Subject: self-driving luggage rack for our pilot line

Hello,

We run a checked-bag service for cabin cases on a high-speed line. Two people now push each trolley up the ramp into the luggage carriage, and we can't staff that at every stop. We want a self-driving luggage rack with five open shelves, 50 a year for a pilot fleet.

Each rack carries fifteen cases of up to 550 x 350 x 200 mm and 10 kg, so 30 kg a shelf. Staff load them by hand from either long side.

It drives at 0.8 m/s or more on the level platform. It also has to cross tactile studs 5 mm high, climb a ramp of 1 in 8 and pass doors 800 mm wide. Its bay is 1,700 mm long, 900 wide and 2,000 high. To get in, it has to turn on the spot and move sideways. Empty, it may weigh 150 kg. Full, it must stand on a cross slope of 10°. It works an eight-hour shift on one charge, on platforms where rain blows in.

In the bay it stands lengthwise. Four latches, at the corners of a rectangle 400 across by 540 along, each hook a bar 40 mm wide whose underside is 85 mm above the floor. The opening over the bar is 50 mm long and 24 high. The full rack must hold at 3 g along the train and 1 g across (EN 12663).

Passengers walk around it, so the detection of people has to reach performance level d (ISO 13849-1), with an emergency stop near each end.

We can pay about €40,000 a rack, plus €40,000 once for tooling. Your builder would be a small machine and sheet-metal shop. It has no certified aluminium welder.

Kind regards,
Head of station services

# The design

## What fifteen cases and a ramp ask for

Cases lying lengthwise would need 3 x 550 = 1,650 mm plus posts, which the bay can't take. They lie across: three slots of 355 mm with 20 mm ribs fit between posts 1,170 apart, in trays 554 wide inside. A shelf pitch of 318 leaves 266 between rails, so a 200 mm case passes with room for hands. Beside the posts the brackets narrow that to about 180, so the two outer cases go in first, nearer the middle, and are then moved outward.

The mass budget is 120 kg empty. The pieces add up to about 136, so I calculate with 286 kg full:

- **Level:** 286 x 9.81 / 4 = 700 N a corner.
- **Ramp:** 350 N down the slope, 490 N with 5% for rolling and starting. The low corners carry about 850 N.
- **3 g along:** 8.4 kN at about 900 mm height. The latches behind pull about 3 kN each, and the leading corners take about 4.6 kN each.

## Moving sideways on small wheels

| Layout | Verdict |
|---|---|
| Two driven wheels, castors | Turns on the spot, can't move sideways |
| Four mecanum wheels | Small rollers catch on 5 mm studs |
| One steered 125 mm wheel a corner | With 5 mm spring travel, the frame starts above 130 mm; every shelf rises about 45 |
| **Steered tandem of 70 mm twin wheels** | Frame starts at 86 mm; four tyres share a corner |

Each corner gets a bogie with axles 156 apart. A beam 6 mm thick runs between the discs of both twin wheels and rocks ±7.5° for the ramp's break. Its eyes clear the floor by 6 mm and the motor housings by 5. A stud is wider than the 7 mm between the twin tyres, so these roll over it.

The frame above is 54 mm wide and full of steering gears, so the drive motors go into the wheels.

| Axis | Needs | Has |
|---|---|---|
| Wheel (8) | 490 x 0.035 / 8, about 2.15 N m | 0.19 x 14 x 0.9 = 2.39 rated, 6.3 peak |
| Swivel (4) | Scrub 0.8 x 700 x 0.078 = 44 N m; 53 at the low corners on the ramp | 40 x 28/18 x 0.88, over 54 rated; 68 peak |
| Suspension (4) | (700 - 333) / 118 N/mm = 3.1 mm from empty to full | 5 mm up, 2.5 down |
| Rocker (4) | Follows the floor | 8 mm pin in two bronze bushes |

3,500 rpm through 14:1 gives about 0.91 m/s. The steering servo stands inside the post's foot and drives the hollow kingpin through a pinion and an idler. Two 5 mm dowels pass the torque to the yoke: 68 / (2 x 0.013) = 2.6 kN each at the peak. The kingpin's lower bearing, a 6004, has a static rating near 5 kN against 850 N in service.

## A frame without welds

Each post stands on two ring dowels and four M8 screws in ports of its extrusion. Cast brackets join posts and rails: their tongues fill the hollow rails for 90 mm, bonded and screwed. At 3 g the lowest tongue roots see an estimated 200 to 350 N m. With a modulus of 2,190 mm³ that is 90 to 160 MPa, against a yield of 185.

The mass limit settles the sheet. The five trays, about 0.8 m² each and 1.52 thick, would weigh 31 kg more in steel, which takes 136 to 167 kg.

## One band profile round panels and deck

A tall battery would need a housing of its own. Two flat packs, 27 high, fit a deck 35 deep, and the profile that edges the end panels then edges the deck too. That saves a die. Safety controller and contactor are too high for the deck and stand in a well that reaches down to the floor plate.

The packs hold 38.4 x 25 = 960 Wh. A shift takes 105 W x 8 h = 840 Wh.

Against rain, the lid laps both deck edges on foam gaskets and has a drip lip at each end.

## Stopping among passengers

Four safety scanners look all round, 130 mm above the floor, and eight depth sensors watch for edges. Each hub motor has a 0.3 N m spring-applied brake: 8 x 0.3 x 14 / 0.035 = 960 N against the ramp's 350. With 0.16 s of reaction the full rack stops from 0.91 m/s in about 270 mm on the level and 350 down the ramp. The field is 650 deep.

Stop buttons stand 1,195 high on the rear panel and on the front left post.

## Processes for 50 racks

Tooling money goes where many pieces share it: four extrusion dies, for posts, rails, bands and sills, a wax tool for 1,000 brackets a year, and moulds for band corners and tyres.

| Pieces | Material | Process | What it asks of the shape |
|---|---|---|---|
| Posts, rails, bands, deck edges | 6063-T6 | Extruded, drilled | Constant section, screw ports built in |
| Sills, shelf ribs | 6063-T6 | Box section, sawn | Square ends |
| Brackets | A356, T6 | Investment cast | Nose cored from behind |
| Trays, floor, aprons, deck, skins | 5052-H32 | Laser, bent or rolled | Open folds |
| Corner blocks, bearing plates | 6061-T6 | Milled | Gear rooms open from below |
| Spring seats, wheel discs | 7075-T6 | Milled; turned | Thin walls, little room |
| Beams, yokes, kingpins, axles | 42CrMo4 | Laser, milled or turned; seats ground | Plain seats |
| Steering gears | 16MnCr5 | Hobbed, case-hardened | Run-out for the hob |
| Latch bars | S355 | Laser, folded | Hat shape |
| Fairings, well, domes, loops | PA12 | Powder printed | No tool |
| Band corners; tyres | ABS; TPU | Moulded | Draft; beads on the rim |
| Display housing; caps | ABS; PC | Milled | Cutter radii |

Motors, reducers, brakes, bearings, drives, packs, sensors and controllers are bought. The hub reducer and its brake are made to order.

## Cables through a turning corner

Each hub motor's lead is potted in the beam and runs to a plug under the fairing's roof. From there it passes a slip ring in the kingpin to the wheel drive on the apron. Camera, display and steering cables run down the posts and hollow panels into the deck. The display housing is plastic, so the radio's antenna sits there.

## Building and servicing

Hub motors are run on the bench, then bonded into the beams. Each corner is built from below: servo, gear train, yoke, bogie. Two end frames close on sills, floor and deck. The harness is tested before the lid goes on, and the shelves come last.

Four screws and two plugs release a bogie for new tyres. Slip ring and encoder come out through a plugged 40 mm hole in the floor. For a servo, bogie, yoke and bearing plate come off first.

## Check against the brief

| Target | Verdict |
|---|---|
| Fifteen cases, 30 kg a shelf | Met: slots 554 x 355, open on both long sides; the outer cases have to go in first. Each rail carries 147 N, so at most 147 x 1.17 / 8 = 22 N m, or 10 MPa at a tongue root that yields at 185 |
| 0.8 m/s on the level | Met: 0.91; in doors, on ramps and sideways it creeps at 0.3, which is too fast for the bay |
| Ramp 1 in 8 | Met: 2.15 of 2.39 N m |
| 5 mm studs | To be tested: the tyres roll over them, but the motor housings clear the floor by only 5 |
| 800 mm door | Size met: 608 wide, which leaves (800 - 608) / 2 = 96 a side, and the scanners' short field takes 50 of that. The side depth sensors would take the jambs for a step, so the safety controller must leave them out while the rack drives straight, which it doesn't do yet |
| Bay | Size met: 1,402 long, 1,817 high with cases on top. Way in not met yet: moving in sideways, the scanners stop it 200 short of the far wall, but the side depth sensors take that wall for a step about 400 short, with 608 + 400 - 900 = 108 still outside, and the end ones take the end walls, (1,700 - 1,402) / 2 = 149 away, so all eight need a setting for the bay, and how the safety controller knows the bay for certain has to be worked out; if the latches hold it in the middle, 146 from the wall, the scanners need a shorter field too; its turned fairings then end 450 - 258 - 130 = 62 from the wall, where a stop from 0.3 m/s would take 48 + 13 = 61, so sideways it must creep at 0.15, half the model's speed, to stop in 24 + 3 = 27; swinging a bogie needs 130 clear all round |
| Turn on the spot, sideways | Met: the bogies need 65° and 90°, and swivel ±180°; turning on the spot, the tyres slip 7° |
| 150 kg empty | Met by estimate as drawn: 120 budgeted, 136 added up; to be weighed. The wider track and further sensors have to fit into the 14 left, which is still to be added up |
| 10° cross slope | Met: atan(268/900) = 16.6°, less about 1° for the springs |
| Eight hours | Met by calculation with new packs, 14% in hand; below 88% of their capacity they fall short, so they must be replaced before that. Frost isn't counted: their maker has to say what they hold on the coldest platform. The further sensors' draw has to fit into the 14% too, which is still to be added up |
| Blown rain | To be tested |
| Latches | Spacing and opening met; height met only empty: the springs let the bars down from 85 to about 82 under the full rack, so the latches must allow for 3 mm. Questions to the buyer: do they, and how far from the bay's far wall do they hold the rack? |
| 3 g and 1 g | Not met yet at 3 g: wheel and kingpin bearings are overloaded, as below; the rest to be tested |
| Level d | Scanners and safety controller are rated for it; the whole chain to be assessed |
| Stops at both ends | Met: one on the rear panel, one on the front left post |
| €40,000 a rack and for tooling | Not costed; the shared band profile, printed covers and only four dies serve it, but prices for pieces, bought parts and tools have to be added up before release |

Weak spots, all still open:

- Empty and unlatched, the rack tips under a push of 136 x 9.81 x 0.268 / 1.5 = 238 N at 1.5 m. A passer-by can push that hard, so the bogies must stand further apart; how far has to be worked out, against room in doors and bay.
- At 3 g the leading wheel bearings take about 1.2 kN each, a little above their static rating. The lower kingpin bearings there take 4.6 kN along their axis, more than the half of their static rating that is usual for such a load. Both places need bearings of a higher static rating, and which ones fit has to be worked out.
- A low object close beside the rack isn't sensed. It may be a child's hand, so further sensors, of level d, must watch the floor along both sides, from the wheels to just short of a door's jambs, and count in straight travel too.
- Cases for the top shelf are lifted over a rail at 1,666 mm. A case can drop from there, so a broad step 250 high comes with each rack, from which the rail stands at 1,416, and the shelves must still come down as far as the deck lid lifts out. On its slant the lowest tray's end already dips by 287 x sin 26° = 126, to 35 above the lid, so another way in for that tray has to be worked out.

The model that follows doesn't have these changes yet. I won't release it before the wider track, the lower shelves, the stronger bearings, the sensing for doors, bay and sides, the slower creep, the answers on latches and frost, the sums of mass, power and cost, and the tests and the level d assessment still open above; replacing aged packs can wait.

design.py (build123d, millimetres) builds the pieces and their assembly, and ends with product, the parts list, where each made piece names the folder of its shop programs. Its other words: bodies: what moves as one, the first standing still; joins: how the copies of a body hold; joints: a tree, each at 0 in the pose drawn; stops: copies that meet at the end of a range; couples: gears, screws, belts and cables; rolls: how it runs on the floor; springs: their two ends; cables: drawn only; order: each copy with the way it comes from, and how far; show: about six seconds of the product at work; along: threaded on before the wire is fixed; carries: the load of its use; yearly: how many are made in a year; spec: the ratings, loads, sizes and flows of such a product; drives: what moves each axis; tools: tool points with their payload; tolerances: datums, sizes and fits that matter, by piece. Part 1 of 5:

FILE: design.py
"""Autonomous luggage rack: five shelves between four posts, on four steered and sprung tandem bogies with hub motors.

x runs across the rack, y along the shelves, and the display faces -y. The pieces of a corner are drawn about its
swivel axis with +y toward the rack's end; hand A has the outside at +x, hand B is its mirror. The pieces of a wheel
are drawn about the axle, along z.
"""

from math import acos, cos, pi, radians, sin, tan

from build123d import *


# Frame
HALF_WIDTH, SPAN = 285, 585  # to the posts' outer faces, and to their faces toward the shelves
POST_W, POST_D, POST_R, POST_EDGE_R = 54, 90, 33, 2
POST_FOOT, POST_TOP = 147, 1729
INNER, END = HALF_WIDTH - POST_W, SPAN + POST_D
SWIVEL_X, SWIVEL_Y = HALF_WIDTH - POST_W / 2, 548
POST_Y = SPAN - SWIVEL_Y
POST_WALL, POST_PAD, PORT_D, PORT_TAP = 2.5, 7, 13, 33
INNER_WALL, INNER_WALL_Y = 5, (56, 115)  # thick enough for the screws of band, display and cap
PORTS = [(-17, 46), (17, 46), (-8, 116), (8, 116)]
DOWELLED_PORTS, RING_DOWEL, RING_DOWEL_SEAT, RING_DOWEL_WAY = PORTS[::3], (8.4, 10, 9), 5, 10.1  # bore, outside, length; depth of each seat; bore of the post's
POST_CABLE_Y, POST_CABLE_Z, POST_CABLE_D = 654, 420, 16

# Post caps
CAP_NECK, CAP_BRIM, CAP_FLARE, CAP_H = 12, 4, 30, 40
CAP_WALL, CAP_WALL_H, CAP_TAB_L, CAP_TAB_H = 8, 13, 29, 9
CAP_SPIGOT, CAP_SPIGOT_Y, CAP_SPIGOT_H = (POST_W - 2 * INNER_WALL, 40), 74, 18
CAP_ROOM, CAP_ROOM_R, CAP_ROOM_TOP, LENS_D = (27, 32), 7, 34, 10
CAP_SCREWS_Y, CAP_SCREW_DROP, CAP_PILOT = (66, 82), 9, 3.6

# Shelves
SHELF_Z = [368 + 318 * k for k in range(5)]
RAIL_H, RAIL_T, RAIL_RIDGE, RAIL_CREST = 52, 6.5, 10, 8
RAIL_WALL, RAIL_BACK, RAIL_RIB, TONGUE_L, TONGUE_PLAY = 1.8, 3, 12, 90, 0.3  # the back wall is thick only along a rib for the screws
BRACKET_L, BRACKET_SEAM = 135, 2
BRACKET_EDGE = [(7, 76), (48, 66), (94, 27)]  # distance from the post, half height
NOSE_TIP, NOSE_TIP_H, NOSE_TIP_RISE = 73, 12, 2
FOOT_T, FOOT_H, BRACKET_HOLE_Y = 7, 164, 12
FOOT_W, FOOT_SCREW_X, FOOT_SCREW_Z = 30, 21, 55
RAIL_L = 2 * (SPAN - BRACKET_L)
TONGUE_SCREWS = (BRACKET_L + 25, BRACKET_L + 75)
SHEET, SHEET_R, SKIN_T = 1.52, 2, 1.21
TRAY_W, TRAY_SIDE_Y, TRAY_END_Y, TRAY_TONGUE = HALF_WIDTH - RAIL_T, SPAN - FOOT_T - 0.5, 637, INNER - 1
TRAY_SIDE_H, TRAY_END_H, TRAY_CORNERS = 36, 22, (2 * (HALF_WIDTH - FOOT_W - 1), 2 * (SPAN - 1))
# three slots a shelf, each 554 x 355 clear, for a 550 x 350 cabin case (IATA Cabin OK); no screw head stands in a slot
RIB, RIB_WALL, RIB_L, SLOT_PITCH, MAT = 20, 1.5, 549, 375, (550, 350, 1)
TRAY_SCREWS_Y, TRAY_END_SCREWS_Y = ([-y, y] for y in (SLOT_PITCH / 2, SPAN - BRACKET_HOLE_Y))
TONGUE_SCREWS_Y = [s * (SPAN - y) for s in (-1, 1) for y in TONGUE_SCREWS]

# End panels and deck: one band section runs round them
BAND_X, BAND_D, ARC_R = 167, 35, 90
DECK_Z, ARC_TOP = 145, 1575
ARC_LOW = DECK_Z + ARC_R
TOP_TRAY_END_Y, TOP_TRAY_END_H = SPAN - 1, ARC_TOP + ARC_R - SHELF_Z[-1] + RAIL_H / 2
GROOVES, GROOVE_PITCH, GROOVE_W, GROOVE_D = 8, 7, 3, 1
BAND_MID = (BAND_X + INNER) / 2
BAND_WALL, BAND_FACE, BAND_BOSS = 2, 3, (10, 5.5)
LEDGE_W, LEDGE_T, BACK_LEDGE_T, REBATE = 12, 3, 4, SKIN_T
LEDGE_X, SKIN_W = BAND_X - LEDGE_W / 2, 2 * BAND_X - 1
BAND_SCREW_Y, BAND_SCREWS_Z, ACCESS_D = 18, (305, 705, 1105, 1505), 12
CORNER_WEB, CORNER_WALL, CORNER_DRAFT, CORNER_SCREW_R, CORNER_SCREW_ANGLES = 3, 2.6, 1, 72, (20, 70)
SKIN_SCREWS_Z = [z - RAIL_H / 2 + TRAY_END_H / 2 for z in SHELF_Z[:-1]]  # behind the trays' ends
CROSS_BAR = (2 * BAND_X - 1, 6, 25)
LOOP, LOOP_R, LOOP_WALL, LOOP_LOW, LOOP_HIGH = (163, 95), 24, 5, 10, 22
LOOP_Z = [495 + 400 * k for k in range(3)]
LOOP_SCREWS = [(x, s * (LOOP[1] - LOOP_WALL) / 2) for x in (-50, 50) for s in (-1, 1)]
STOP_Z, KEY_Z, RELEASE_Z, BUTTON_HOLE, SWITCH_WAY = 1195, 1135, 1075, 22.3, 30  # IEC 60947-5-1 mounting hole, on the rear panel
SWITCHES_Z, SWITCH_PLATE, SWITCH_PLATE_Z, SWITCH_PITCH = (STOP_Z, KEY_Z, RELEASE_Z), (100, 210), KEY_Z, (72, 180)
FRONT_STOP_Y, STOP_PLATE, STOP_PITCH = 616, (44, 76), 58  # the front button stands on the left post's outer face
SKIN_BAR, REAR_BARS_Z = (2 * (BAND_X - LEDGE_W) - 1, *CROSS_BAR[1:]), (450, 750, 1450)
PAN_T, PAN_END, DECK_SCREWS_Y = 3.04, 580, (-480, -160, 160, 480)
PAN_Z = DECK_Z + REBATE + LEDGE_T
BAY_Z = PAN_Z + PAN_T
LID_Z, LID_W, LID_END, LID_LIP, LID_LIP_X = DECK_Z + BAND_D, 2 * BAND_X + 10, SPAN - 0.5, 8, BAND_X - LEDGE_W - 1
LID_SCREWS_Y, GASKET = range(-560, 561, 160), (LEDGE_W - 1, 2 * (LID_END - 3), 1.8)
PILLAR_D, PILLAR_TAP, PILLARS_AT = 10, 10, [(-66, -125), (66, -125), (0, -40), (-62, 44), (84, 44), (-20, 82)]
PILLAR_L = LID_Z - BAY_Z - 0.2

# Display
DISPLAY, DISPLAY_R, DISPLAY_EDGE_R, DISPLAY_Y, DISPLAY_Z = (2 * INNER, 147, 42), 10, 3, 680, 1735
GLASS, GLASS_R = (444, 131, 3), 5
DISPLAY_ROOM, DISPLAY_ROOM_R, DISPLAY_BACK = (434, 121), 7, 3
DISPLAY_SCREWS_Z, DISPLAY_CABLE_Z, DISPLAY_CABLE_D = (1687, 1720), 1703, 12
READER_X = 110

# Base
SILL_Z, SILL_H, SILL_R, RAMP_Y, RAMP = 86, 28, 1.5, 415, 11
SILL_TOP = SILL_Z + SILL_H
BLOCK_END, BLOCK_CHAMFER, BLOCK_EDGE, BLOCK_SEAM = 130, 3, 1.2, 0.6
BLOCK_TOE = RAMP_Y - SWIVEL_Y
SILL_WALL, SPIGOT_L, SPIGOT_PLAY, SPIGOT_RELIEF, SILL_SCREWS_Y, BLOCK_TAP = 3, 65, 0.3, 5, (362, 388), 12
FLOOR_T, FLOOR_R, RAMP_SCREWS = 6.35, 10, (40, 90)
LANDING_Y = RAMP_Y + (DECK_Z - FLOOR_T - SILL_TOP) / tan(radians(RAMP))
LANDING_W, RELIEF_Y, FLOOR_END, FLOOR_ARM_W = INNER - 7, 530, SPAN - 1, POST_W - 0.5
DECK_BOLT_Y, CABLE_SLOT, CABLE_SLOT_AT = 552, (44, 14), (96, 570)
SERVICE_D, SERVICE_Y, LINER_WALL, LINER_PLAY = 40, SWIVEL_Y - 7, 1, 0.3
APRON_T, APRON_W, APRON_Y = PAN_T, INNER - 0.5, (372, 670)
APRON_SCREWS, SPACER_AT, SPACER_D = [(-180, 386), (0, 386), (180, 386)], (214, 574), 12
SPACER_L = DECK_Z - FLOOR_T - SILL_TOP
END_PLATE_H, END_PLATE_T, END_PLATE_X = DECK_Z - SILL_TOP - 0.2, 3, (110, APRON_W)  # the scanner sees 57 degrees each way, as far as the corner blocks
BUMPER_D, BUMPER_OUT, BUMPER_GRIP = 10, 16, 8
STRIKER_AT, STRIKER_T, STRIKER_R, STRIKER_W = (200, 270), 4.76, 7, 40
STRIKER_EYE, STRIKER_H, STRIKER_L, STRIKER_PITCH = 50, 29, 130, 102

# Bogies
WHEEL_D, WHEEL_PITCH, WHEEL_IN, WHEEL_OUT = 70, 156, 3.6, 17
AXLE_Z = WHEEL_D / 2
FAIRING_Z, FAIRING_CREASE, FAIRING_TOP, FAIRING_TAPER = 44, 70, SILL_Z - 1, (7, 5)
FAIRING_WALL, FAIRING_LIP, FAIRING_ROOF, FAIRING_SCREW_Y, TYRE_ROOM = 2, 1.3, 2.5, 34, (36, 40)
BEAM_T, BEAM_Z, BEAM_WINDOW, BEAM_WINDOW_Z = 6, 18, (42, 23), 21.5
EYE_D, EYE_BORE, EYE_RISE = 61, 55, 1.5  # the eye is thin below, and clears the floor by 6 and its 5 mm tactile studs by 1
PIVOT_Z, PIVOT_D, PIVOT_BUSH, PIN_L, LUG_R = 56, 8, (10, 12), 30, 7
LEAD_D, LEAD_SLEEVE, LEAD_ANGLE, LEAD_BOSS_R, LEAD_REACH = 3.5, 4.7, 45, 7, 38
ROCK, DROP, RISE = 7.5, 2.5, 5  # for a boarding ramp of 1 in 8 or a sill of 20, which is all the room under the corner block
SEAT, SEAT_Z, SEAT_R, CHANNEL_W, CHANNEL_Z, LUG_SLOT = (35, 82, 15), 49, 3, BEAM_T + 0.1, 60, 28
BEAM_TOP = PIVOT_Z + (CHANNEL_Z - PIVOT_Z) / cos(radians(ROCK))
GUIDE_PITCH, GUIDE_D, GUIDE_BUSH, GUIDE_END, GUIDE_TAP, GUIDE_PLAY = (22, 40), 8, 10, 7, 10, 0.07
# four springs give 118 N/mm: the seat rides at 0 under the empty rack, 3.1 up under the full one, and 4.3 up at its low end on the ramp
SPRING_PITCH, SPRING_D, SPRING_WIRE, SPRING_COILS, SPRING_FREE, SPRING_Z = (21, 66), 12, 2, 5.5, 27.7, 51.5
YOKE, YOKE_R, SPRING_POCKET = (35, 84, 7), 5, SPRING_D + 0.4
YOKE_TOP = FAIRING_TOP - FAIRING_ROOF
YOKE_Z = YOKE_TOP - YOKE[2]
SPRING_TOP, BUFFER_H = YOKE_Z + 1, YOKE_Z - SEAT_Z - SEAT[2] - RISE
MOTOR_PLUG, MOTOR_PLUG_Y, LEAD_LANE = (25, 16, 8.5), 119, 23  # a mated pair of 10-way Micro-Fit under each end of the fairing's roof

# Steering, all inside the corner block and the post
MODULE, PRESSURE_ANGLE, GEAR_TEETH, PINION_TEETH, BACKLASH = 1.5, 25, 28, 18, 0.05
GEAR_Z, GEAR_W, GEAR_HUB, GEAR_HEX = 102.5, 12, 24, 17
IDLER_Y = MODULE * GEAR_TEETH
SERVO_Y = IDLER_Y + MODULE * (GEAR_TEETH + PINION_TEETH) / 2
PLATE, PLATE_Y, PLATE_R = (48, 142, 16), 36, 7
PLATE_SCREWS = [(-16, -27), (16, -27), (-17, 100), (17, 100)]
PLATE_TOP = SILL_Z + PLATE[2]
GEAR_ROOM_D, GEAR_ROOM_TOP = 46.4, 115
LOW_BEARING, LOW_BEARING_Z, LOW_LIP = (20, 42, 12), 88.5, 37  # 6004
TOP_BEARING, TOP_BEARING_Z, TOP_LIP = (17, 35, 10), 116, 31.5  # 6003
FLANGE_D, FLANGE_TOP, FLANGE_SCREW_R, KINGPIN_PILOT, KINGPIN_SPIGOT, KINGPIN_BORE, KINGPIN_TOP = 35, 88, 13, 13, 3, 10, 129
DOWEL, DOWELS_AT = (5, 10), [(0, s * FLANGE_SCREW_R) for s in (-1, 1)]  # ISO 2338, between the flange's screws
SLIP_RING, SLIP_RING_SEAT, SLIP_STUB = (12.5, 38), 12.6, (8, 6, 9)  # the stub: diameter, across its flats, height
CIRCLIP_GROOVE, CIRCLIP_Z = (16.2, 1.1), TOP_BEARING_Z + TOP_BEARING[2]  # DIN 471 for 17
JOURNAL_D, JOURNAL_BUSH, IDLER_ENDS = 10, (12, 8), (94, 123)
MAGNET, HOLDER, HOLDER_STEM = (6, 2.5), (9, 6), (5, 4)  # diameter and height of each
SERVO_D, SERVO_L, SERVO_Z, SERVO_PILOT, SERVO_PCD, SERVO_NECK, SERVO_SHAFT = 42, 183, 125, 25, 35, 15, 12  # 42 mm gearhead face
SPLINE_TEETH, SPLINE_D, SPLINE_MODULE = 16, 14, 0.8  # DIN 5480 14 x 0.8 x 16
TAIL_W, TAIL_R, TAIL_SCREWS = 18, 5, [(s * 4.5, SERVO_Y + 26) for s in (-1, 1)]  # of the servo's flange
SERVO_SHAFT_L, PINION_BUSH = 30, (14, 8)  # the shaft's end runs in the bearing plate
SERVO_SCREW_Z, POST_SCREW_Z = 119.5, 134
ENCODER_D, ENCODER_Z, ENCODER_H, ENCODER_WAY, ENCODER_WAY_Z = 18, 128, 10, 18.5, 130
NOTCH_W, NOTCH_Z, STAY_W, STAY_SCREW_Y = 13, 129.5, 10, -21.5

# Hub motors, along the axle from the beam's middle
HOUSING_D, HOUSING_OUT, HOUSING_FLOOR, HOUSING_RIM, HOUSING_ROOM = 60, 13.4, -11.4, 10.6, 49
BOSS_ROOT_R, BRAKE_CHAMFER = 0.762, 0.8  # the blend of the bearing's boss into the floor, and the brake's room for it
GROOVE, GROOVE_R, BRAKE_FLATS = 4.8, 24, 13.6  # the housing's two grooves, for the leads and for the keys
STATOR_D, STATOR_Z, STATOR_BORE, ROTOR_BORE = 50, (-7.6, -0.6), 35, 29
# The sun drives the planets' large steps, and their small steps run in the ring: 1 + 46/27 x 84/11 = 14.0
HUB_MODULE, SUN_TEETH, PLANET_TEETH = 0.4, 27, (46, 11)
RING_TEETH = SUN_TEETH + sum(PLANET_TEETH)
HUB_RATIO = 1 + PLANET_TEETH[0] / SUN_TEETH * RING_TEETH / PLANET_TEETH[1]
RING_D, RING_Z, PLANET_Z, SUN_SPIGOT, CARRIER_Z = 51, (3.3, 6.2), (1.3, 3.1), 10, (6.4, 7.6)
WHEEL_BEARING, WHEEL_BEARING_Z, BEARING_LIP, BOSS_D = (12, 21, 5), 7.7, 18.5, 24  # 6801
ROTOR_BEARING, ROTOR_BEARING_Z = (8, 12, 5), -6.2  # two MR128
ROTOR_TUBE_D, ROTOR_WEB, ROTOR_RIM, ROTOR_RIM_BORE, ROTOR_FLANGE = 14.6, (-0.2, 1), (-2.4, 0.5), 27, 31
BRAKE_DISC_D, BRAKE_DISC_T, BRAKE_DISCS_Z = 24, 0.6, (-3.05, -1.75)
COVER_FLANGE, COVER_STEP_D, COVER_SCREW_R, COVER_HOLE, COVER_TAP = 1.2, 50, 27.7, 2.2, 5
BEARING_OUT = WHEEL_BEARING_Z + WHEEL_BEARING[2]
SQUARE, SQUARE_R, SQUARE_Z = 9, 1.7, 14.7  # the pocket by which a disc is driven
AXLE_D, AXLE_HEX, AXLE_SEAT, AXLE_END, AXLE_TAP_Z, JOURNAL_END = 7.6, 7, 12, SQUARE_Z - 0.2, 4.8, BEARING_OUT - 0.2
RIM_D, RIM_BORE, DISC_IN, DISC_OUT, HUB_D, HUB_OUT = 64, 61, 13.8, 15.6, 13, 18
HUB_FOOT, HUB_NECK = 34, 14.8  # the web swells to the hub, and a neck reaches in to the bearing's inner ring
BEAD_H, BEADS_Z = 0.8, ((7, 8.5), (12, 13.5))
TYRE_SHOULDER, TYRE_LIP = 66, 62
HALL_BOARD, HALL_TAB = (48, 30, 0.8), GROOVE - 0.2

# Electrics: the size of each case, and where it stands
EAR, EAR_T, SOCKET = 10, 2, 5
BATTERY, BATTERY_Y, BATTERY_ROWS, BATTERY_SOCKET_X, DATA_X, CHARGE_X, LINK_X = (270, 278, 27), 339, (-110, 110), 124, -76, -80, 110
COMPUTER, COMPUTER_AT = (100, 66, 22), (0, -162)
STANDBY, STANDBY_AT, STANDBY_SOCKET = (110, 50, 20), (106, -128), 30.5  # it lies along the rack
BRAKE_UNIT, BRAKE_UNIT_AT = (40, 30, 18), (100, -45)
CONVERTER, CONVERTER_AT = (60, 50, 22), (-72, 82)
RELAY, RELAY_AT, RESISTOR, RESISTOR_AT, PRECHARGE_PLUG_Y = (20, 20, 22), (-98, 126), (28, 18, 14), (-52, 126), 7
# Safety controller and contactor are too high for the deck, and stand on the floor in a well
SAFETY, SAFETY_AT, SAFETY_ROWS, TERMINAL_H = (100, 130, 45), (59, 123), (-50, 50), 11
CONTACTOR, CONTACTOR_AT, TERMINAL_X = (56, 40, 38), (-43, 168), 14
WELL_WALL, WELL_ROOM, WELL_PLAY, WELL_TOP = 2, 1, 0.3, BAY_Z + 1
WELL_FLOOR = SILL_TOP + FLOOR_T + WELL_WALL
CONTROL_BOARD, CONTROL_AT = (100, 72, 1.6), (0, -90)
FUSE_BOARD, FUSE_AT = (100, 76, 1.6), (0, 12)
SIDE_SOCKETS_Y, BRANCH_Y, CAN_X = (-21, -7.5, 7.5, 21), 13, -30  # on the two boards
PEG_D, MICRO_FIT_PEG, MINI_FIT_PEG, MINI_FIT_SPAN = 3, 4.6, 6.6, 16.8  # holes for Molex Micro-Fit and Mini-Fit sockets
BOARD_INSET, STANDOFF_L, STANDOFF_D = 4.5, 8, 4.2
DRIVE, DRIVE_AT = (76, 56, 18), (149, 541)
# Safety scanners of the smallest class sold, 100 x 100 x 80, which scan 50.5 above their foot. One hangs head down in each end of the deck, and
# looks out of the dark slot under the end panel; one stands under the floor at each side, and looks out between floor and deck
SCANNER, SCANNER_R, SCANNER_H, HOOD_D, HOOD_FOOT_D, SCANNER_Y, SIDE_SCANNER_AT = (100, 100, 32), 15, 80, 86, 76, 531, (178, 70)
SCANNER_EARS, SCANNER_EARS_Y, SCANNER_THREADS = (130, 32, 3), -31, [(s * 59, y) for s in (-1, 1) for y in (-40, -22)]
SCANNER_WAY, HOOD_WAY, LANDING_GAP, LANDING_GAP_Y, DOME_WALL = SCANNER[0] + 3, HOOD_D + 2, (SCANNER_EARS[0] + 2, 120), 478, 1.5
DOME_TOP, DOME_SEAT = SILL_TOP - SCANNER[2] + SCANNER_H + 1 + DOME_WALL, HOOD_WAY + 2 * (DOME_WALL + WELL_PLAY)
GROMMET_D, GROMMETS_AT = 14, [(s * 142, s * 150) for s in (1, -1)]  # the side scanners' cables pass floor and pan here
# A cliff sensor sees a cone of 14 degrees, which leans 28 off its barrel. Rolled in its hole, one in each end plate sees
# the wheels' track from 170 to 360 ahead of them; one at each end of a deck edge, the floor from 170 to 460 outside them
CLIFF_D, CLIFF_L, CLIFF_RIM, CLIFF_LEAN, CLIFF_SLOT, CLIFF_SLOT_AHEAD = 14, 24, (16, 1), 28, (48, 18), 27
END_CLIFF_X, END_CLIFF_Z, END_CLIFF_ROLL, SIDE_CLIFF_Y, SIDE_CLIFF_Z, SIDE_CLIFF_ROLL = 160, 124, 28, 400, 165, 35
CLIFF_SPACER_L = 16  # an end one stands out this far, and looks between the bumper and the fairing's sweep
CHARGER, CHARGER_AT, CHARGER_SOCKET_X = (110, 36, 16), (0, 445), 40  # its contacts stand 5 lower than the scanner's hood
SPEAKER_CONE = (70, 28, 1)  # the loudspeaker takes the charging plate's holes in the front apron
READER, CAMERA = (80, 50, 10), (22, 22, 12)
ANTENNA, ANTENNA_DROP = (80, 20, 3), 40  # on the display housing's back wall, as the deck is metal all round
LEAD_SLOT, BUMPER_LEAD, CHARGE_LEAD = (36, 8), (80, 573), (CHARGE_X, 525)  # in the apron
CLINCH = (5.4, 0.9, 7.9, 2)  # M4 self-clinching nut: shank and body

# Holes: clearance to ISO 273, countersinks for ISO 10642, pilots for tapping screws
CLEAR = {2: 2.4, 3: 3.4, 4: 4.5, 5: 5.5, 6: 6.6, 8: 9, 2.2: 2.6, 4.2: 4.6, 4.8: 5.3}
SINK = {3: 6.72, 4: 8.96, 5: 11.2, 6: 13.44}
PILOT = {2.2: 1.7, 4.2: 3.4, 4.8: 3.9}
PITCH = {2: 0.4, 3: 0.5, 4: 0.7, 5: 0.8, 6: 1, 8: 1.25}
# Fits, on the diameter. Bushes (s6) are drawn at their nominal size in reamed H7 seats
PRESS, BOND_GAP, SLIP = 0.025, 0.025, 0.04
RING_FIT, THIN_RING_FIT, JOURNAL_FIT = 0.02, 0.01, 0.005  # N7 on a bearing's outer ring, M7 on a wheel bearing's thin one, k5 in the inner ring
PIN_FIT = 0.02  # N7 in the beam, on the rocker pin's m6

LOW = (Align.CENTER, Align.CENTER, Align.MIN)
HIGH = (Align.CENTER, Align.CENTER, Align.MAX)
DOWN, UP = (0, 0, -1), (0, 0, 1)
PLUS_X, MINUS_X, PLUS_Y, MINUS_Y = (1, 0, 0), (-1, 0, 0), (0, 1, 0), (0, -1, 0)


def facing(at, out):
    """A place on a face, with z pointing out of it."""
    return Plane(at, z_dir=out).location


def bores(points, along, d, depth):
    """Round holes of that depth, from each point along a direction."""
    return [facing(p, along) * Solid.make_cylinder(d / 2, depth) for p in points]


def sunk(points, along, size, depth):
    """Countersunk clearance holes."""
    cone = Solid.make_cone(SINK[size] / 2, CLEAR[size] / 2, (SINK[size] - CLEAR[size]) / 2)
    return [facing(p, along) * cone for p in points] + bores(points, along, CLEAR[size], depth)


def tap_drill(size):
    return round(size - PITCH[size] + 0.001, 1)


def blind_threads(points, along, size, depth):
    """Tapped to that depth; the core hole runs two pitches on."""
    return bores(points, along, size, depth) + bores(points, along, tap_drill(size), depth + 2 * PITCH[size])


def half_section(points):
    """The outline (radius, z) of a turned piece, to revolve about z."""
    return Plane.XZ * Face(Wire.make_polygon(points))


def grid(pitch):
    """Four points about the origin, that far apart in x and y."""
    return [(a * pitch[0] / 2, b * pitch[1] / 2) for a in (-1, 1) for b in (-1, 1)]


def ring_of(radius, count=4, start=45):
    return [(radius * cos(a), radius * sin(a)) for a in (radians(start + 360 * k / count) for k in range(count))]


def at_z(points, z):
    return [(x, y, z) for x, y in points]


def ear_holes(size, at=(0, 0), rows=(0,)):
    """Where the screws of a bought case stand."""
    return [(at[0] + s * (size[0] + EAR) / 2, at[1] + y) for s in (-1, 1) for y in rows]


def moved(place, points):
    """Points (x, y) of a piece, where it stands."""
    return [tuple((place * Pos(x, y)).position)[:2] for x, y in points]


def board_holes(size, at=(0, 0)):
    return [(at[0] + x, at[1] + y) for x, y in grid((size[0] - 2 * BOARD_INSET, size[1] - 2 * BOARD_INSET))]


def on_ramp(x, distance, height=0):
    """A point that far up the rear ramp, and that far above it."""
    a = radians(RAMP)
    return (x, RAMP_Y + distance * cos(a) - height * sin(a), SILL_TOP + distance * sin(a) + height * cos(a))


def on_rim(s, reach):
    """(y, z) on the line along which a hub motor's cable leaves the beam."""
    return (s * (WHEEL_PITCH / 2 + reach * LEAD_OUT[1]), AXLE_Z + reach * LEAD_OUT[2])


RAMP_IN = (0, sin(radians(RAMP)), -cos(radians(RAMP)))
LEAD_OUT = (0, -cos(radians(LEAD_ANGLE)), sin(radians(LEAD_ANGLE)))
BATTERY_SCREWS = [p for s in (-1, 1) for p in ear_holes(BATTERY, (0, s * BATTERY_Y), BATTERY_ROWS)]
AT_STANDBY = Pos(*STANDBY_AT, BAY_Z) * Rot(0, 0, 90)
BAY_CASES = [(COMPUTER, COMPUTER_AT), (CONVERTER, CONVERTER_AT), (BRAKE_UNIT, BRAKE_UNIT_AT), (RELAY, RELAY_AT), (RESISTOR, RESISTOR_AT)]
BAY_SCREWS = BATTERY_SCREWS + [p for size, at in BAY_CASES for p in ear_holes(size, at)] + moved(AT_STANDBY, ear_holes(STANDBY))
WELL_SCREWS = ear_holes(SAFETY, SAFETY_AT, SAFETY_ROWS) + ear_holes(CONTACTOR, CONTACTOR_AT)
STANDOFFS = board_holes(CONTROL_BOARD, CONTROL_AT) + board_holes(FUSE_BOARD, FUSE_AT)
DRIVES_AT = [(s * DRIVE_AT[0], DRIVE_AT[1]) for s in (-1, 1)]
APRON_CASE_SCREWS = [p for at in DRIVES_AT for p in ear_holes(DRIVE, at, (-15,))]
SIDE_SCANNERS_AT = [(s * SIDE_SCANNER_AT[0], s * SIDE_SCANNER_AT[1]) for s in (1, -1)]
AT_END_SCANNER = [Pos(0, e * SCANNER_Y, PAN_Z + SCANNER[2] - SCANNER_EARS[2]) * Rot(0, 0, 90 - 90 * e) * Rot(0, 180, 0) for e in (-1, 1)]
AT_SIDE_SCANNER = [Pos(*at, SILL_TOP - SCANNER[2]) * Rot(0, 0, -s * 90) for at, s in zip(SIDE_SCANNERS_AT, (1, -1))]
END_SCANNER_SCREWS, SIDE_SCANNER_SCREWS = ([p for at in places for p in moved(at, SCANNER_THREADS)] for places in (AT_END_SCANNER, AT_SIDE_SCANNER))
PAN_NUTS = BAY_SCREWS + END_SCANNER_SCREWS
END_PLATE_Y = FLOOR_END + END_PLATE_T
END_CLIFF_Y = END_PLATE_Y + CLIFF_SPACER_L
CLIFF_HEADING = tan(radians(CLIFF_LEAN)) * sin(radians(END_CLIFF_ROLL))  # across for each mm ahead
CLIFF_SLOTS_AT = [(s * (END_CLIFF_X + CLIFF_SLOT_AHEAD * CLIFF_HEADING), END_CLIFF_Y + CLIFF_SLOT_AHEAD) for s in (-1, 1)]
SPACERS_AT = [(s * SPACER_AT[0], SPACER_AT[1]) for s in (-1, 1)]
CABLE_SLOTS_AT = [(s * CABLE_SLOT_AT[0], CABLE_SLOT_AT[1]) for s in (-1, 1)]
CORNER_SCREWS = [(CORNER_SCREW_R * cos(radians(a)), CORNER_SCREW_R * sin(radians(a))) for a in CORNER_SCREW_ANGLES]
SWITCH_SCREWS = [(x, SWITCH_PLATE_Z + z) for x, z in grid(SWITCH_PITCH)]
SERVICE_AT = (SERVICE_Y - RAMP_Y) / cos(radians(RAMP))  # up the ramp, over the kingpin's circlip and the stay's screw
BAND_SCREW_V = POST_Y + POST_D - BAND_SCREW_Y


# ---------------------------------------------------------------- posts and caps


def post_outline(grow=0.0):
    with BuildSketch() as outline:
        with Locations((0, POST_Y + POST_D / 2)):
            Rectangle(POST_W + 2 * grow, POST_D + 2 * grow)
        fillet(outline.vertices().sort_by(lambda v: v.X + v.Y)[:-1], max(POST_EDGE_R + grow, 0.5))
        fillet(outline.vertices().sort_by(lambda v: v.X + v.Y)[-1], POST_R + grow)
    return outline.sketch


def post_section(port_d):
    """The extrusion: four closed screw ports, a pad for the bracket screws and a thick inner wall."""
    with BuildSketch() as section:
        add(post_outline())
        add(post_outline(-POST_WALL), mode=Mode.SUBTRACT)
        with Locations(*PORTS):
            Circle(PORT_D / 2)
        for x, y in PORTS[:2]:
            with Locations((x * 1.25, (y + POST_Y + 1) / 2)):
                Rectangle(abs(x) / 2, y - POST_Y - 1)
        with Locations((PORTS[2][0], PORTS[2][1] + PORT_D / 2)):
            Rectangle(PORT_D / 3, PORT_D / 2)
        with Locations((POST_W / 2 - FOOT_SCREW_X + 3, POST_Y + (POST_PAD + 1) / 2)):
            Rectangle(18, POST_PAD - 1)
        with Locations((-POST_W / 2, INNER_WALL_Y[0])):
            Rectangle(INNER_WALL, INNER_WALL_Y[1] - INNER_WALL_Y[0], align=Align.MIN)
        with Locations(*PORTS):
            Circle(port_d / 2, mode=Mode.SUBTRACT)
    return section.sketch


def post_holes(display):
    """Holes of a hand A post, with z from the floor: the brackets' threads, pilots and cable ways in the inner wall."""
    x = -POST_W / 2
    threads = [(POST_W / 2 - FOOT_SCREW_X, POST_Y, z + s * FOOT_SCREW_Z) for z in SHELF_Z for s in (-1, 1)]
    band = [(x, BAND_SCREW_V, z) for z in BAND_SCREWS_Z + DISPLAY_SCREWS_Z * display]
    arcs = [(x, POST_Y + y, z) for y, rise in CORNER_SCREWS for z in (ARC_LOW - rise, ARC_TOP + rise)]
    cap = [(x, y, POST_TOP - CAP_SCREW_DROP) for y in CAP_SCREWS_Y]
    wall = [(band + arcs, PILOT[4.8]), (cap, CLEAR[4.2]), ([(x, POST_CABLE_Y - SWIVEL_Y, POST_CABLE_Z)], POST_CABLE_D)]
    return threads, wall + [([(x, POST_CABLE_Y - SWIVEL_Y, DISPLAY_CABLE_Z)], DISPLAY_CABLE_D)] * display


def stop_holes():
    """In the outer wall: the way for the front button's contact block, and the pilots of its plate."""
    at = lambda up: (POST_W / 2, FRONT_STOP_Y - SWIVEL_Y, STOP_Z + up)
    return [([at(0)], SWITCH_WAY), ([at(s * STOP_PITCH / 2) for s in (-1, 1)], PILOT[4.2])]


def post(hand, display=False, stop=False):
    """Two ring dowels locate it. Its four screws are tightened to 20 N m, 14 kN each; they engage 22 mm or more, and load a port's wall with 30 MPa."""
    threads, wall = post_holes(display)
    with BuildPart() as part:
        extrude(Pos(0, 0, POST_FOOT) * post_section(tap_drill(8)), POST_TOP - POST_FOOT, dir=UP)
        add(bores(at_z(PORTS, POST_FOOT), UP, 8, PORT_TAP) + bores(at_z(DOWELLED_PORTS, POST_FOOT), UP, RING_DOWEL_WAY, RING_DOWEL_SEAT), mode=Mode.SUBTRACT)
        add(bores(threads, PLUS_Y, 6, POST_PAD + 0.01), mode=Mode.SUBTRACT)
        add([hole for points, d in wall for hole in bores(points, PLUS_X, d, INNER_WALL + 0.5)], mode=Mode.SUBTRACT)
        if stop:
            add([hole for points, d in stop_holes() for hole in bores(points, MINUS_X, d, POST_WALL + 0.5)], mode=Mode.SUBTRACT)
        if hand < 0:
            mirror(about=Plane.YZ, mode=Mode.REPLACE)
    return part.part


def make_post_front_right():
    return post(-1, display=True)


def make_post_front_left():
    return post(1, display=True, stop=True)


def make_post_rear_right():
    return post(1)


def make_post_rear_left():
    return post(-1)


def cap(hand):
    """Smoked cap with a flared brim; a fisheye camera looks up out of it, to find its way by the ceiling. z = 0 is the post's top."""
    brim_z = CAP_NECK + CAP_BRIM / tan(radians(CAP_FLARE))
    brim = post_outline(CAP_BRIM)
    with BuildPart() as part:
        extrude(post_outline(), CAP_NECK, dir=UP)
        loft([Pos(0, 0, CAP_NECK) * post_outline(), Pos(0, 0, brim_z) * brim], ruled=True)
        extrude(Pos(0, 0, brim_z) * brim, CAP_H + CAP_WALL_H - brim_z, dir=UP)
        split(bisect_by=Plane.YZ.offset(-POST_W / 2))
        with BuildSketch(Plane.XY.offset(CAP_H)):
            with Locations((-POST_W / 2 + CAP_WALL, 0)):
                Rectangle(2 * POST_W, 2 * POST_D, align=Align.MIN)
        extrude(amount=CAP_WALL_H, mode=Mode.SUBTRACT)
        with BuildSketch(Plane.XY.offset(CAP_H)):
            with Locations((POST_W / 2 + CAP_BRIM - CAP_WALL, 0)):
                Rectangle(2 * CAP_WALL, POST_Y - CAP_BRIM + CAP_TAB_L, align=Align.MIN)
            add(brim, mode=Mode.INTERSECT)
        extrude(amount=CAP_TAB_H)
        with BuildSketch(Plane.XY.offset(-CAP_SPIGOT_H)):
            with Locations((0, CAP_SPIGOT_Y)):
                RectangleRounded(*CAP_SPIGOT, 3)
        extrude(amount=CAP_SPIGOT_H)
        with BuildSketch(Plane.XY.offset(-CAP_SPIGOT_H)):
            with Locations((0, CAP_SPIGOT_Y)):
                RectangleRounded(*CAP_ROOM, CAP_ROOM_R)
        extrude(amount=CAP_SPIGOT_H + CAP_ROOM_TOP, mode=Mode.SUBTRACT)
        add(bores([(0, CAP_SPIGOT_Y, CAP_H)], DOWN, LENS_D + 0.2, CAP_H - CAP_ROOM_TOP), mode=Mode.SUBTRACT)
        add(bores([(-POST_W / 2, y, -CAP_SCREW_DROP) for y in CAP_SCREWS_Y], PLUS_X, CAP_PILOT, POST_W / 2), mode=Mode.SUBTRACT)
        if hand < 0:
            mirror(about=Plane.YZ, mode=Mode.REPLACE)
    return part.part


def make_cap_a():
    return cap(1)


def make_cap_b():
    return cap(-1)


# ---------------------------------------------------------------- shelves


def ridge(y, half, height, back=0.0, crest=RAIL_CREST / 2):
    """The rail's bevelled outline at y."""
    points = [(back, -half), (0, -half), (height, -crest), (height, crest), (0, half), (back, half)]
    return Face(Wire.make_polygon([(x, y, z) for x, z in dict.fromkeys(points)]))


def rail_outline():
    with BuildSketch() as outline:
        Polygon((-RAIL_T, -RAIL_H / 2), (0, -RAIL_H / 2), (RAIL_RIDGE, -RAIL_CREST / 2), (RAIL_RIDGE, RAIL_CREST / 2), (0, RAIL_H / 2), (-RAIL_T, RAIL_H / 2), align=None)
    return outline.sketch


def rail_hollow(play=0.0):
    """With play, the tongue that fills it; the screws draw that against the rib."""
    with BuildSketch() as hollow:
        offset(rail_outline(), -RAIL_WALL - play, kind=Kind.INTERSECTION)
        with Locations((-RAIL_T, 0)):
            Rectangle(2 * RAIL_BACK, RAIL_RIB + 2 * play, mode=Mode.SUBTRACT)
    return hollow.sketch


def rail_section():
    with BuildSketch() as section:
        add(rail_outline())
        add(rail_hollow(), mode=Mode.SUBTRACT)
    return section.sketch


def make_shelf_rail():
    """x = 0 is the posts' outer face. The rail stands above the tray and keeps the bags on it."""
    with BuildPart() as part:
        extrude(Plane.XZ * rail_section(), RAIL_L / 2, both=True)
        add(bores([(-RAIL_T, y, 0) for y in TRAY_SCREWS_Y], PLUS_X, PILOT[4.2], RAIL_BACK + 1), mode=Mode.SUBTRACT)
        add(sunk([(-RAIL_T, y, 0) for y in TONGUE_SCREWS_Y], PLUS_X, 4, RAIL_BACK + 1), mode=Mode.SUBTRACT)
    return part.part


def bracket_nose():
    """The rail's ridge, running out to a blunt point; a bevel marks the seam with the rail."""
    seam = ridge(-BRACKET_L, RAIL_H / 2 - BRACKET_SEAM, RAIL_RIDGE - BRACKET_SEAM)
    tip = ridge(-NOSE_TIP, NOSE_TIP_H / 2, NOSE_TIP_RISE)
    with BuildPart() as part:
        loft([seam, ridge(BRACKET_SEAM - BRACKET_L, RAIL_H / 2, RAIL_RIDGE), tip], ruled=True)
    return part.part


def bracket_casting():
    """Flared casting, the same either way up. The origin is the post's outer corner."""
    # The tongue is bonded in the rail, and the seam's bevel blends its root, whose modulus is 2,190 mm3. At 3 g along (EN 12663)
    # the full rack's lowest roots take 200 to 350 N m, or 90 to 160 MPa; A356-T6 yields at 185 and breaks at 260
    edge = [(-y, z) for y, z in BRACKET_EDGE] + [(BRACKET_SEAM - BRACKET_L, RAIL_H / 2), (-BRACKET_L, RAIL_H / 2 - BRACKET_SEAM)]
    with BuildPart() as part:
        with BuildSketch(Plane.YZ):
            Polygon(*edge, *[(y, -z) for y, z in reversed(edge)], align=None)
        extrude(amount=-RAIL_T)
        with Locations((-FOOT_W / 2, -FOOT_T / 2, 0)):
            Box(FOOT_W, FOOT_T, FOOT_H)
        add(bracket_nose())
        core = [ridge(y, half, height, -RAIL_T, crest=2) for y, half, height in ((RAIL_T - BRACKET_L, 10, 4), (-NOSE_TIP - 22, 5, 1))]
        loft(core, ruled=True, mode=Mode.SUBTRACT)  # the nose is cored from behind
        extrude(Plane.XZ.offset(BRACKET_L) * rail_hollow(TONGUE_PLAY), TONGUE_L, dir=MINUS_Y)
    return part.part


def make_bracket():
    with BuildPart() as part:
        add(bracket_casting())
        add(sunk([(-FOOT_SCREW_X, -FOOT_T, s * FOOT_SCREW_Z) for s in (-1, 1)], PLUS_Y, 6, FOOT_T), mode=Mode.SUBTRACT)
        add(bores([(-RAIL_T, -y, 0) for y in TONGUE_SCREWS], PLUS_X, 4, RAIL_T + RAIL_RIDGE), mode=Mode.SUBTRACT)
        add(bores([(0, -BRACKET_HOLE_Y, 0)], MINUS_X, 4, RAIL_T), mode=Mode.SUBTRACT)  # takes the tray's end screw from behind
    return part.part


def bent(line, thickness, radius):
    """The section of a bent sheet, from the corners of its middle line and the inside radius."""
    with BuildSketch() as section:
        with BuildLine():
            FilletPolyline(*line, radius=radius + thickness / 2)
        trace(line_width=thickness)
    return section.sketch


def tray(end_y, end_h, corners):
    """z = 0 is the underside, flush with the rails."""
    mid = SHEET / 2
    with BuildPart() as part:
        across = bent([(mid - TRAY_W, TRAY_SIDE_H), (mid - TRAY_W, mid), (TRAY_W - mid, mid), (TRAY_W - mid, TRAY_SIDE_H)], SHEET, SHEET_R)
        extrude(Plane.XZ * across, TRAY_SIDE_Y, both=True)
        along = bent([(mid - end_y, end_h), (mid - end_y, mid), (end_y - mid, mid), (end_y - mid, end_h)], SHEET, SHEET_R)
        extrude(Plane.YZ * along, TRAY_TONGUE, both=True)
        if corners:
            Box(*TRAY_CORNERS, SHEET, align=LOW)
        for s in (-1, 1):
            add(bores([(s * TRAY_W, y, RAIL_H / 2) for y in TRAY_SCREWS_Y + TRAY_END_SCREWS_Y], (-s, 0, 0), CLEAR[4.2], SHEET), mode=Mode.SUBTRACT)
    return part.part


def make_tray():
    return tray(TRAY_END_Y, TRAY_END_H, True)


def make_top_tray():
    """Its ends close the top of the end panels."""
    return tray(TOP_TRAY_END_Y, TOP_TRAY_END_H, False)


def make_shelf_rib():
    """Stiffens the tray and parts its slots."""
    with BuildPart() as part:
        with BuildSketch(Plane.YZ):
            RectangleRounded(RIB, RIB, RIB_WALL)
            Rectangle(RIB - 2 * RIB_WALL, RIB - 2 * RIB_WALL, mode=Mode.SUBTRACT)
        extrude(amount=RIB_L / 2, both=True)
    return part.part


def make_shelf_mat():
    with BuildPart() as part:
        with BuildSketch():
            RectangleRounded(*MAT[:2], 10)
        extrude(amount=MAT[2])
    return part.part


# ---------------------------------------------------------------- end panels and deck


def band_outline():
    """Ribbed face at y = 0, with a ledge for a skin on each side."""
    with BuildSketch() as outline:
        with Locations((BAND_MID, -BAND_D / 2)):
            Rectangle(INNER - BAND_X, BAND_D)
        with Locations((LEDGE_X, -REBATE - LEDGE_T / 2)):
            Rectangle(LEDGE_W, LEDGE_T)
        with Locations((LEDGE_X, REBATE + BACK_LEDGE_T / 2 - BAND_D)):
            Rectangle(LEDGE_W, BACK_LEDGE_T)
        with Locations((BAND_MID, -GROOVE_D / 2)):
            with GridLocations(GROOVE_PITCH, 0, GROOVES, 1):
                Trapezoid(GROOVE_W, GROOVE_D, 55, rotation=180, mode=Mode.SUBTRACT)
    return outline.sketch

def band_section():
    with BuildSketch() as section:
        add(band_outline())
        with Locations((BAND_MID, (BAND_WALL - BAND_FACE - BAND_D) / 2)):
            RectangleRounded(INNER - BAND_X - 2 * BAND_WALL, BAND_D - BAND_WALL - BAND_FACE, 1, mode=Mode.SUBTRACT)
        with Locations((BAND_MID, -(BAND_BOSS[1] + BAND_FACE - 1) / 2)):  # takes the deck's screws
            Rectangle(BAND_BOSS[0], BAND_BOSS[1] - BAND_FACE + 1)
    return section.sketch


def band(hand):
    with BuildPart() as part:
        extrude(Pos(0, 0, ARC_LOW) * band_section(), ARC_TOP - ARC_LOW, dir=UP)
        screws = [(BAND_X, -BAND_SCREW_Y, z) for z in BAND_SCREWS_Z]
        add(bores(screws, PLUS_X, CLEAR[4.8], INNER - BAND_X) + bores(screws, PLUS_X, ACCESS_D, 2 * BAND_WALL), mode=Mode.SUBTRACT)
        add(bores([(BAND_X, POST_CABLE_Y - END, POST_CABLE_Z)], PLUS_X, POST_CABLE_D, INNER - BAND_X), mode=Mode.SUBTRACT)
        add(bores([(LEDGE_X, REBATE - BAND_D, z) for z in SKIN_SCREWS_Z], PLUS_Y, CLEAR[4], BACK_LEDGE_T), mode=Mode.SUBTRACT)
        if hand < 0:
            mirror(about=Plane.YZ, mode=Mode.REPLACE)
    return part.part


def make_band_a():
    return band(1)


def make_band_b():
    return band(-1)


EDGE_CLIFFS, DOME_POCKET = [(INNER, DECK_Z - SIDE_CLIFF_Z, s * SIDE_CLIFF_Y) for s in (-1, 1)], DOME_TOP + WELL_PLAY - DECK_Z


def make_deck_edge():
    """The band laid flat, ribs down. z runs along the rack."""
    with BuildPart() as part:
        extrude(band_section(), SPAN, both=True)
        add(bores([(LEDGE_X, -REBATE, z) for z in DECK_SCREWS_Y], MINUS_Y, CLEAR[3], LEDGE_T), mode=Mode.SUBTRACT)
        add(bores([(LEDGE_X, REBATE - BAND_D, z) for z in LID_SCREWS_Y], PLUS_Y, 4, BACK_LEDGE_T), mode=Mode.SUBTRACT)
        add(bores([(BAND_MID, 0, s * DECK_BOLT_Y) for s in (-1, 1)], MINUS_Y, PILOT[4.8], BAND_BOSS[1]), mode=Mode.SUBTRACT)
        add(bores([(SPACER_AT[0], 0, s * SPACER_AT[1]) for s in (-1, 1)], MINUS_Y, CLEAR[6], BAND_FACE), mode=Mode.SUBTRACT)
        add(bores(EDGE_CLIFFS, MINUS_X, CLIFF_D, INNER - BAND_X), mode=Mode.SUBTRACT)
        add(bores([(SIDE_SCANNER_AT[0], 0, SIDE_SCANNER_AT[1])], MINUS_Y, DOME_SEAT, DOME_POCKET), mode=Mode.SUBTRACT)
    return part.part


def band_corner_hollow():
    depth = INNER - CORNER_WEB - BAND_X + LEDGE_W
    with BuildSketch() as hollow:
        with Locations((BAND_X - LEDGE_W + depth / 2, ARC_R - BAND_D / 2)):
            Trapezoid(BAND_D - 2 * CORNER_WALL, depth, 90 - CORNER_DRAFT, rotation=-90)
        fillet(hollow.vertices().group_by(Axis.X)[-1], 1)
    return hollow.sketch


def make_band_corner():
    """A moulded quarter turn of the band about x, open toward the panel."""
    # the ribbed extrusion can't be bent this tight, so the band has a seam at each arc
    with BuildPart() as part:
        with BuildSketch():
            with Locations((0, ARC_R)):
                add(band_outline())
            add(band_corner_hollow(), mode=Mode.SUBTRACT)
        revolve(axis=Axis.X, revolution_arc=90)
        add(bores([(INNER, y, z) for y, z in CORNER_SCREWS], MINUS_X, CLEAR[4.8], CORNER_WEB), mode=Mode.SUBTRACT)
    return part.part


def skin(radius, holes):
    """A sheet rolled to that inside radius at both ends. y = 0 is the arcs' centre, z is from the floor."""
    with BuildPart() as part:
        for z, turn in ((ARC_LOW, -90), (ARC_TOP, 90)):
            with BuildSketch(Plane.XY.offset(z)):
                with Locations((0, radius + SKIN_T / 2)):
                    Rectangle(SKIN_W, SKIN_T)
            revolve(axis=Axis((0, 0, z), (turn, 0, 0)), revolution_arc=90)
        with Locations((0, radius + SKIN_T / 2, ARC_LOW)):
            Box(SKIN_W, SKIN_T, ARC_TOP - ARC_LOW, align=LOW)
        add([hole for x, z, d in holes for hole in bores([(x, radius, z)], PLUS_Y, d, SKIN_T)], mode=Mode.SUBTRACT)
    return part.part


FRONT_SKIN_HOLES = [(x, z + up, CLEAR[2.2]) for z in LOOP_Z for x, up in LOOP_SCREWS]
REAR_SKIN_HOLES = [(0, z, SWITCH_WAY) for z in SWITCHES_Z] + [(x, z, CLEAR[4]) for x, z in SWITCH_SCREWS]
INNER_SKIN_HOLES = [(s * LEDGE_X, z, CLEAR[4]) for z in SKIN_SCREWS_Z for s in (-1, 1)]


def make_front_skin():
    return skin(ARC_R - SKIN_T, FRONT_SKIN_HOLES)


def make_rear_skin():
    return skin(ARC_R - SKIN_T, REAR_SKIN_HOLES)


def make_inner_skin():
    return skin(ARC_R - BAND_D, INNER_SKIN_HOLES)


def make_cross_bar():
    """Ties the two bands together and takes the inner skin's screws."""
    with BuildPart() as part:
        Box(*CROSS_BAR, align=(Align.CENTER, Align.MIN, Align.CENTER))
        add(bores([(s * LEDGE_X, 0, 0) for s in (-1, 1)], PLUS_Y, 4, CROSS_BAR[1]), mode=Mode.SUBTRACT)
    return part.part


BAR_LOOP_HOLES, BAR_THREADS = [(x, 0, 0) for x, _ in LOOP_SCREWS[::2]], [(x, 0, 0) for x, _ in SWITCH_SCREWS[::2]]


def make_skin_bar():
    """Bonded behind an outer skin, it takes a hand's force on the skin, a loop or the stop button."""
    with BuildPart() as part:
        Box(*SKIN_BAR, align=(Align.CENTER, Align.MIN, Align.CENTER))
        add(bores(BAR_LOOP_HOLES, PLUS_Y, CLEAR[2.2], SKIN_BAR[1]) + bores(BAR_THREADS, PLUS_Y, 4, SKIN_BAR[1]), mode=Mode.SUBTRACT)
    return part.part


def make_switch_plate():
    """Comes off the rear panel with the stop button, the key switch and the brake release on it."""
    with BuildPart() as part:
        with BuildSketch():
            RectangleRounded(*SWITCH_PLATE, 12)
            with Locations(*[(0, z - SWITCH_PLATE_Z) for z in SWITCHES_Z]):
                Circle(BUTTON_HOLE / 2, mode=Mode.SUBTRACT)
            with Locations(*grid(SWITCH_PITCH)):
                Circle(CLEAR[4] / 2, mode=Mode.SUBTRACT)
        extrude(amount=PAN_T)
    return part.part


def make_stop_plate():
    """Comes off the front left post with the stop button on it."""
    with BuildPart() as part:
        with BuildSketch():
            RectangleRounded(*STOP_PLATE, 8)
            Circle(BUTTON_HOLE / 2, mode=Mode.SUBTRACT)
            with GridLocations(0, STOP_PITCH, 1, 2):
                Circle(CLEAR[4.2] / 2, mode=Mode.SUBTRACT)
        extrude(amount=SHEET)
    return part.part


def loop(height):
    with BuildPart() as part:
        with BuildSketch():
            RectangleRounded(*LOOP, LOOP_R)
            RectangleRounded(LOOP[0] - 2 * LOOP_WALL, LOOP[1] - 2 * LOOP_WALL, LOOP_R - LOOP_WALL, mode=Mode.SUBTRACT)
        extrude(amount=height)
        fillet(part.edges().group_by(Axis.Z)[-1], 2)
        add(bores(at_z(LOOP_SCREWS, 0), UP, PILOT[2.2], 7), mode=Mode.SUBTRACT)
    return part.part


def make_low_loop():
    return loop(LOOP_LOW)


def make_high_loop():
    return loop(LOOP_HIGH)


PAN_SCREWS, LID_SCREWS = ([(s * LEDGE_X, y) for s in (-1, 1) for y in row] for row in (DECK_SCREWS_Y, LID_SCREWS_Y))


def well_outline(grow=0.0):
    """The room round safety controller and contactor, with their flanges."""
    with BuildSketch() as outline:
        for size, at in ((SAFETY, SAFETY_AT), (CONTACTOR, CONTACTOR_AT)):
            with Locations(at):
                Rectangle(size[0] + 2 * (EAR + WELL_ROOM + grow) + WELL_WALL, size[1] + 2 * (WELL_ROOM + grow))
        fillet(outline.vertices(), WELL_WALL)
    return outline.sketch


def make_well():
    """Stands on the floor, and is sealed in the pan with silicone. The screws of its two units pass through it into the floor."""
    with BuildPart() as part:
        extrude(Pos(0, 0, WELL_FLOOR - WELL_WALL) * well_outline(WELL_WALL), WELL_TOP - WELL_FLOOR + WELL_WALL, dir=UP)
        extrude(Pos(0, 0, WELL_FLOOR) * well_outline(), WELL_TOP - WELL_FLOOR, dir=UP, mode=Mode.SUBTRACT)
        add(bores(at_z(WELL_SCREWS, WELL_FLOOR), DOWN, CLEAR[4], WELL_WALL), mode=Mode.SUBTRACT)
    return part.part


def make_scanner_dome():
    """Closes the deck over a side scanner's head. z = 0 is the deck's underside, to which its rim is bonded."""
    r, top, rim = HOOD_WAY / 2, DOME_TOP - DECK_Z, DOME_SEAT / 2 + 3
    outside = [(r, -DOME_WALL), (rim, -DOME_WALL), (rim, 0), (r + DOME_WALL, 0), (r + DOME_WALL, top), (0, top)]
    with BuildPart() as part:
        revolve(half_section(outside + [(0, top - DOME_WALL), (r, top - DOME_WALL)]), Axis.Z)
    return part.part


def make_deck_pan():
    """Carries the batteries and the electronics."""
    with BuildPart() as part:
        with BuildSketch():
            RectangleRounded(SKIN_W, 2 * PAN_END, 3)
            with Locations(*[(x, s * y) for x, y in CABLE_SLOTS_AT for s in (-1, 1)]):
                SlotOverall(*CABLE_SLOT, mode=Mode.SUBTRACT)
            with Locations(*[(0, s * (SCANNER_Y + SCANNER_WAY / 2)) for s in (-1, 1)]):
                RectangleRounded(SCANNER_WAY, 2 * SCANNER_WAY, SCANNER_R, mode=Mode.SUBTRACT)
            with Locations(*SIDE_SCANNERS_AT):
                Circle(DOME_SEAT / 2, mode=Mode.SUBTRACT)
            add(well_outline(WELL_WALL + WELL_PLAY), mode=Mode.SUBTRACT)
            with Locations(*PAN_NUTS):
                Circle(CLINCH[0] / 2, mode=Mode.SUBTRACT)
            with Locations(*PAN_SCREWS):
                Circle(1.5, mode=Mode.SUBTRACT)
            with Locations(*PILLARS_AT):
                Circle(CLEAR[4] / 2, mode=Mode.SUBTRACT)
            with Locations(*STANDOFFS):
                Circle(STANDOFF_D / 2, mode=Mode.SUBTRACT)
            with Locations(*GROMMETS_AT):
                Circle(GROMMET_D / 2, mode=Mode.SUBTRACT)
        extrude(amount=PAN_T)
    return part.part


def make_lid_pillar():
    """Keeps a loaded lid off the boards and the fuses."""
    with BuildPart() as part:
        Cylinder(PILLAR_D / 2, PILLAR_L, align=LOW)
        chamfer(part.edges().sort_by(Axis.Z)[0], 0.4)
        add(blind_threads([(0, 0, 0)], UP, 4, PILLAR_TAP), mode=Mode.SUBTRACT)
    return part.part


def make_deck_lid():
    """A roof over the electrics: it laps over both deck edges, and a lip at each end drips clear of the pan."""
    mid = SKIN_T / 2
    with BuildPart() as part:
        along = bent([(mid - LID_END, -LID_LIP), (mid - LID_END, mid), (LID_END - mid, mid), (LID_END - mid, -LID_LIP)], SKIN_T, SHEET_R)
        extrude(Plane.YZ * along, LID_LIP_X, both=True)
        Box(LID_W, 2 * (LID_END - SHEET_R - 2 * SKIN_T), SKIN_T, align=LOW)
        add(bores(at_z(LID_SCREWS, 0), UP, CLEAR[4], SKIN_T), mode=Mode.SUBTRACT)
    return part.part


def make_lid_gasket():
    """Self-adhesive closed-cell foam on the deck edge's ledge; the lid squeezes it to the rebate's depth."""
    with BuildPart() as part:
        with BuildSketch():
            Rectangle(*GASKET[:2])
            with Locations(*[(0, y) for y in LID_SCREWS_Y]):
                Circle(CLEAR[4] / 2, mode=Mode.SUBTRACT)
        extrude(amount=GASKET[2])
    return part.part


def make_grommet():
    """z = 0 is the face under its flange."""
    r = GROMMET_D / 2
    with BuildPart() as part:
        revolve(half_section([(r - 2, -PAN_T), (r + 0.2, -PAN_T), (r + 0.2, 0), (r + 2, 0), (r + 2, 1.5), (r - 2, 1.5)]), Axis.Z)
    return part.part


def liner(slot, depth):
    """Keeps cables off a slot's cut edges. z = 0 is the face under its flange."""
    with BuildPart() as part:
        with BuildSketch():
            SlotOverall(*(v + 2 * LINER_WALL for v in slot))
        extrude(amount=LINER_WALL)
        with BuildSketch():
            SlotOverall(*(v - 2 * LINER_PLAY for v in slot))
        extrude(amount=-depth)
        with BuildSketch():
            SlotOverall(*(v - 2 * (LINER_PLAY + LINER_WALL) for v in slot))
        extrude(amount=depth, both=True, mode=Mode.SUBTRACT)
    return part.part


def make_deck_liner():
    return liner(CABLE_SLOT, BAY_Z - DECK_Z + FLOOR_T)


def make_apron_liner():
    return liner(LEAD_SLOT, APRON_T)


# ---------------------------------------------------------------- display

DISPLAY_MOUNT = END - BAND_SCREW_Y - DISPLAY_Y  # depth of the side screws behind the face
DISPLAY_SIDE = (DISPLAY[0] - DISPLAY_ROOM[0]) / 2
DISPLAY_FLOOR = DISPLAY_BACK - DISPLAY[2]
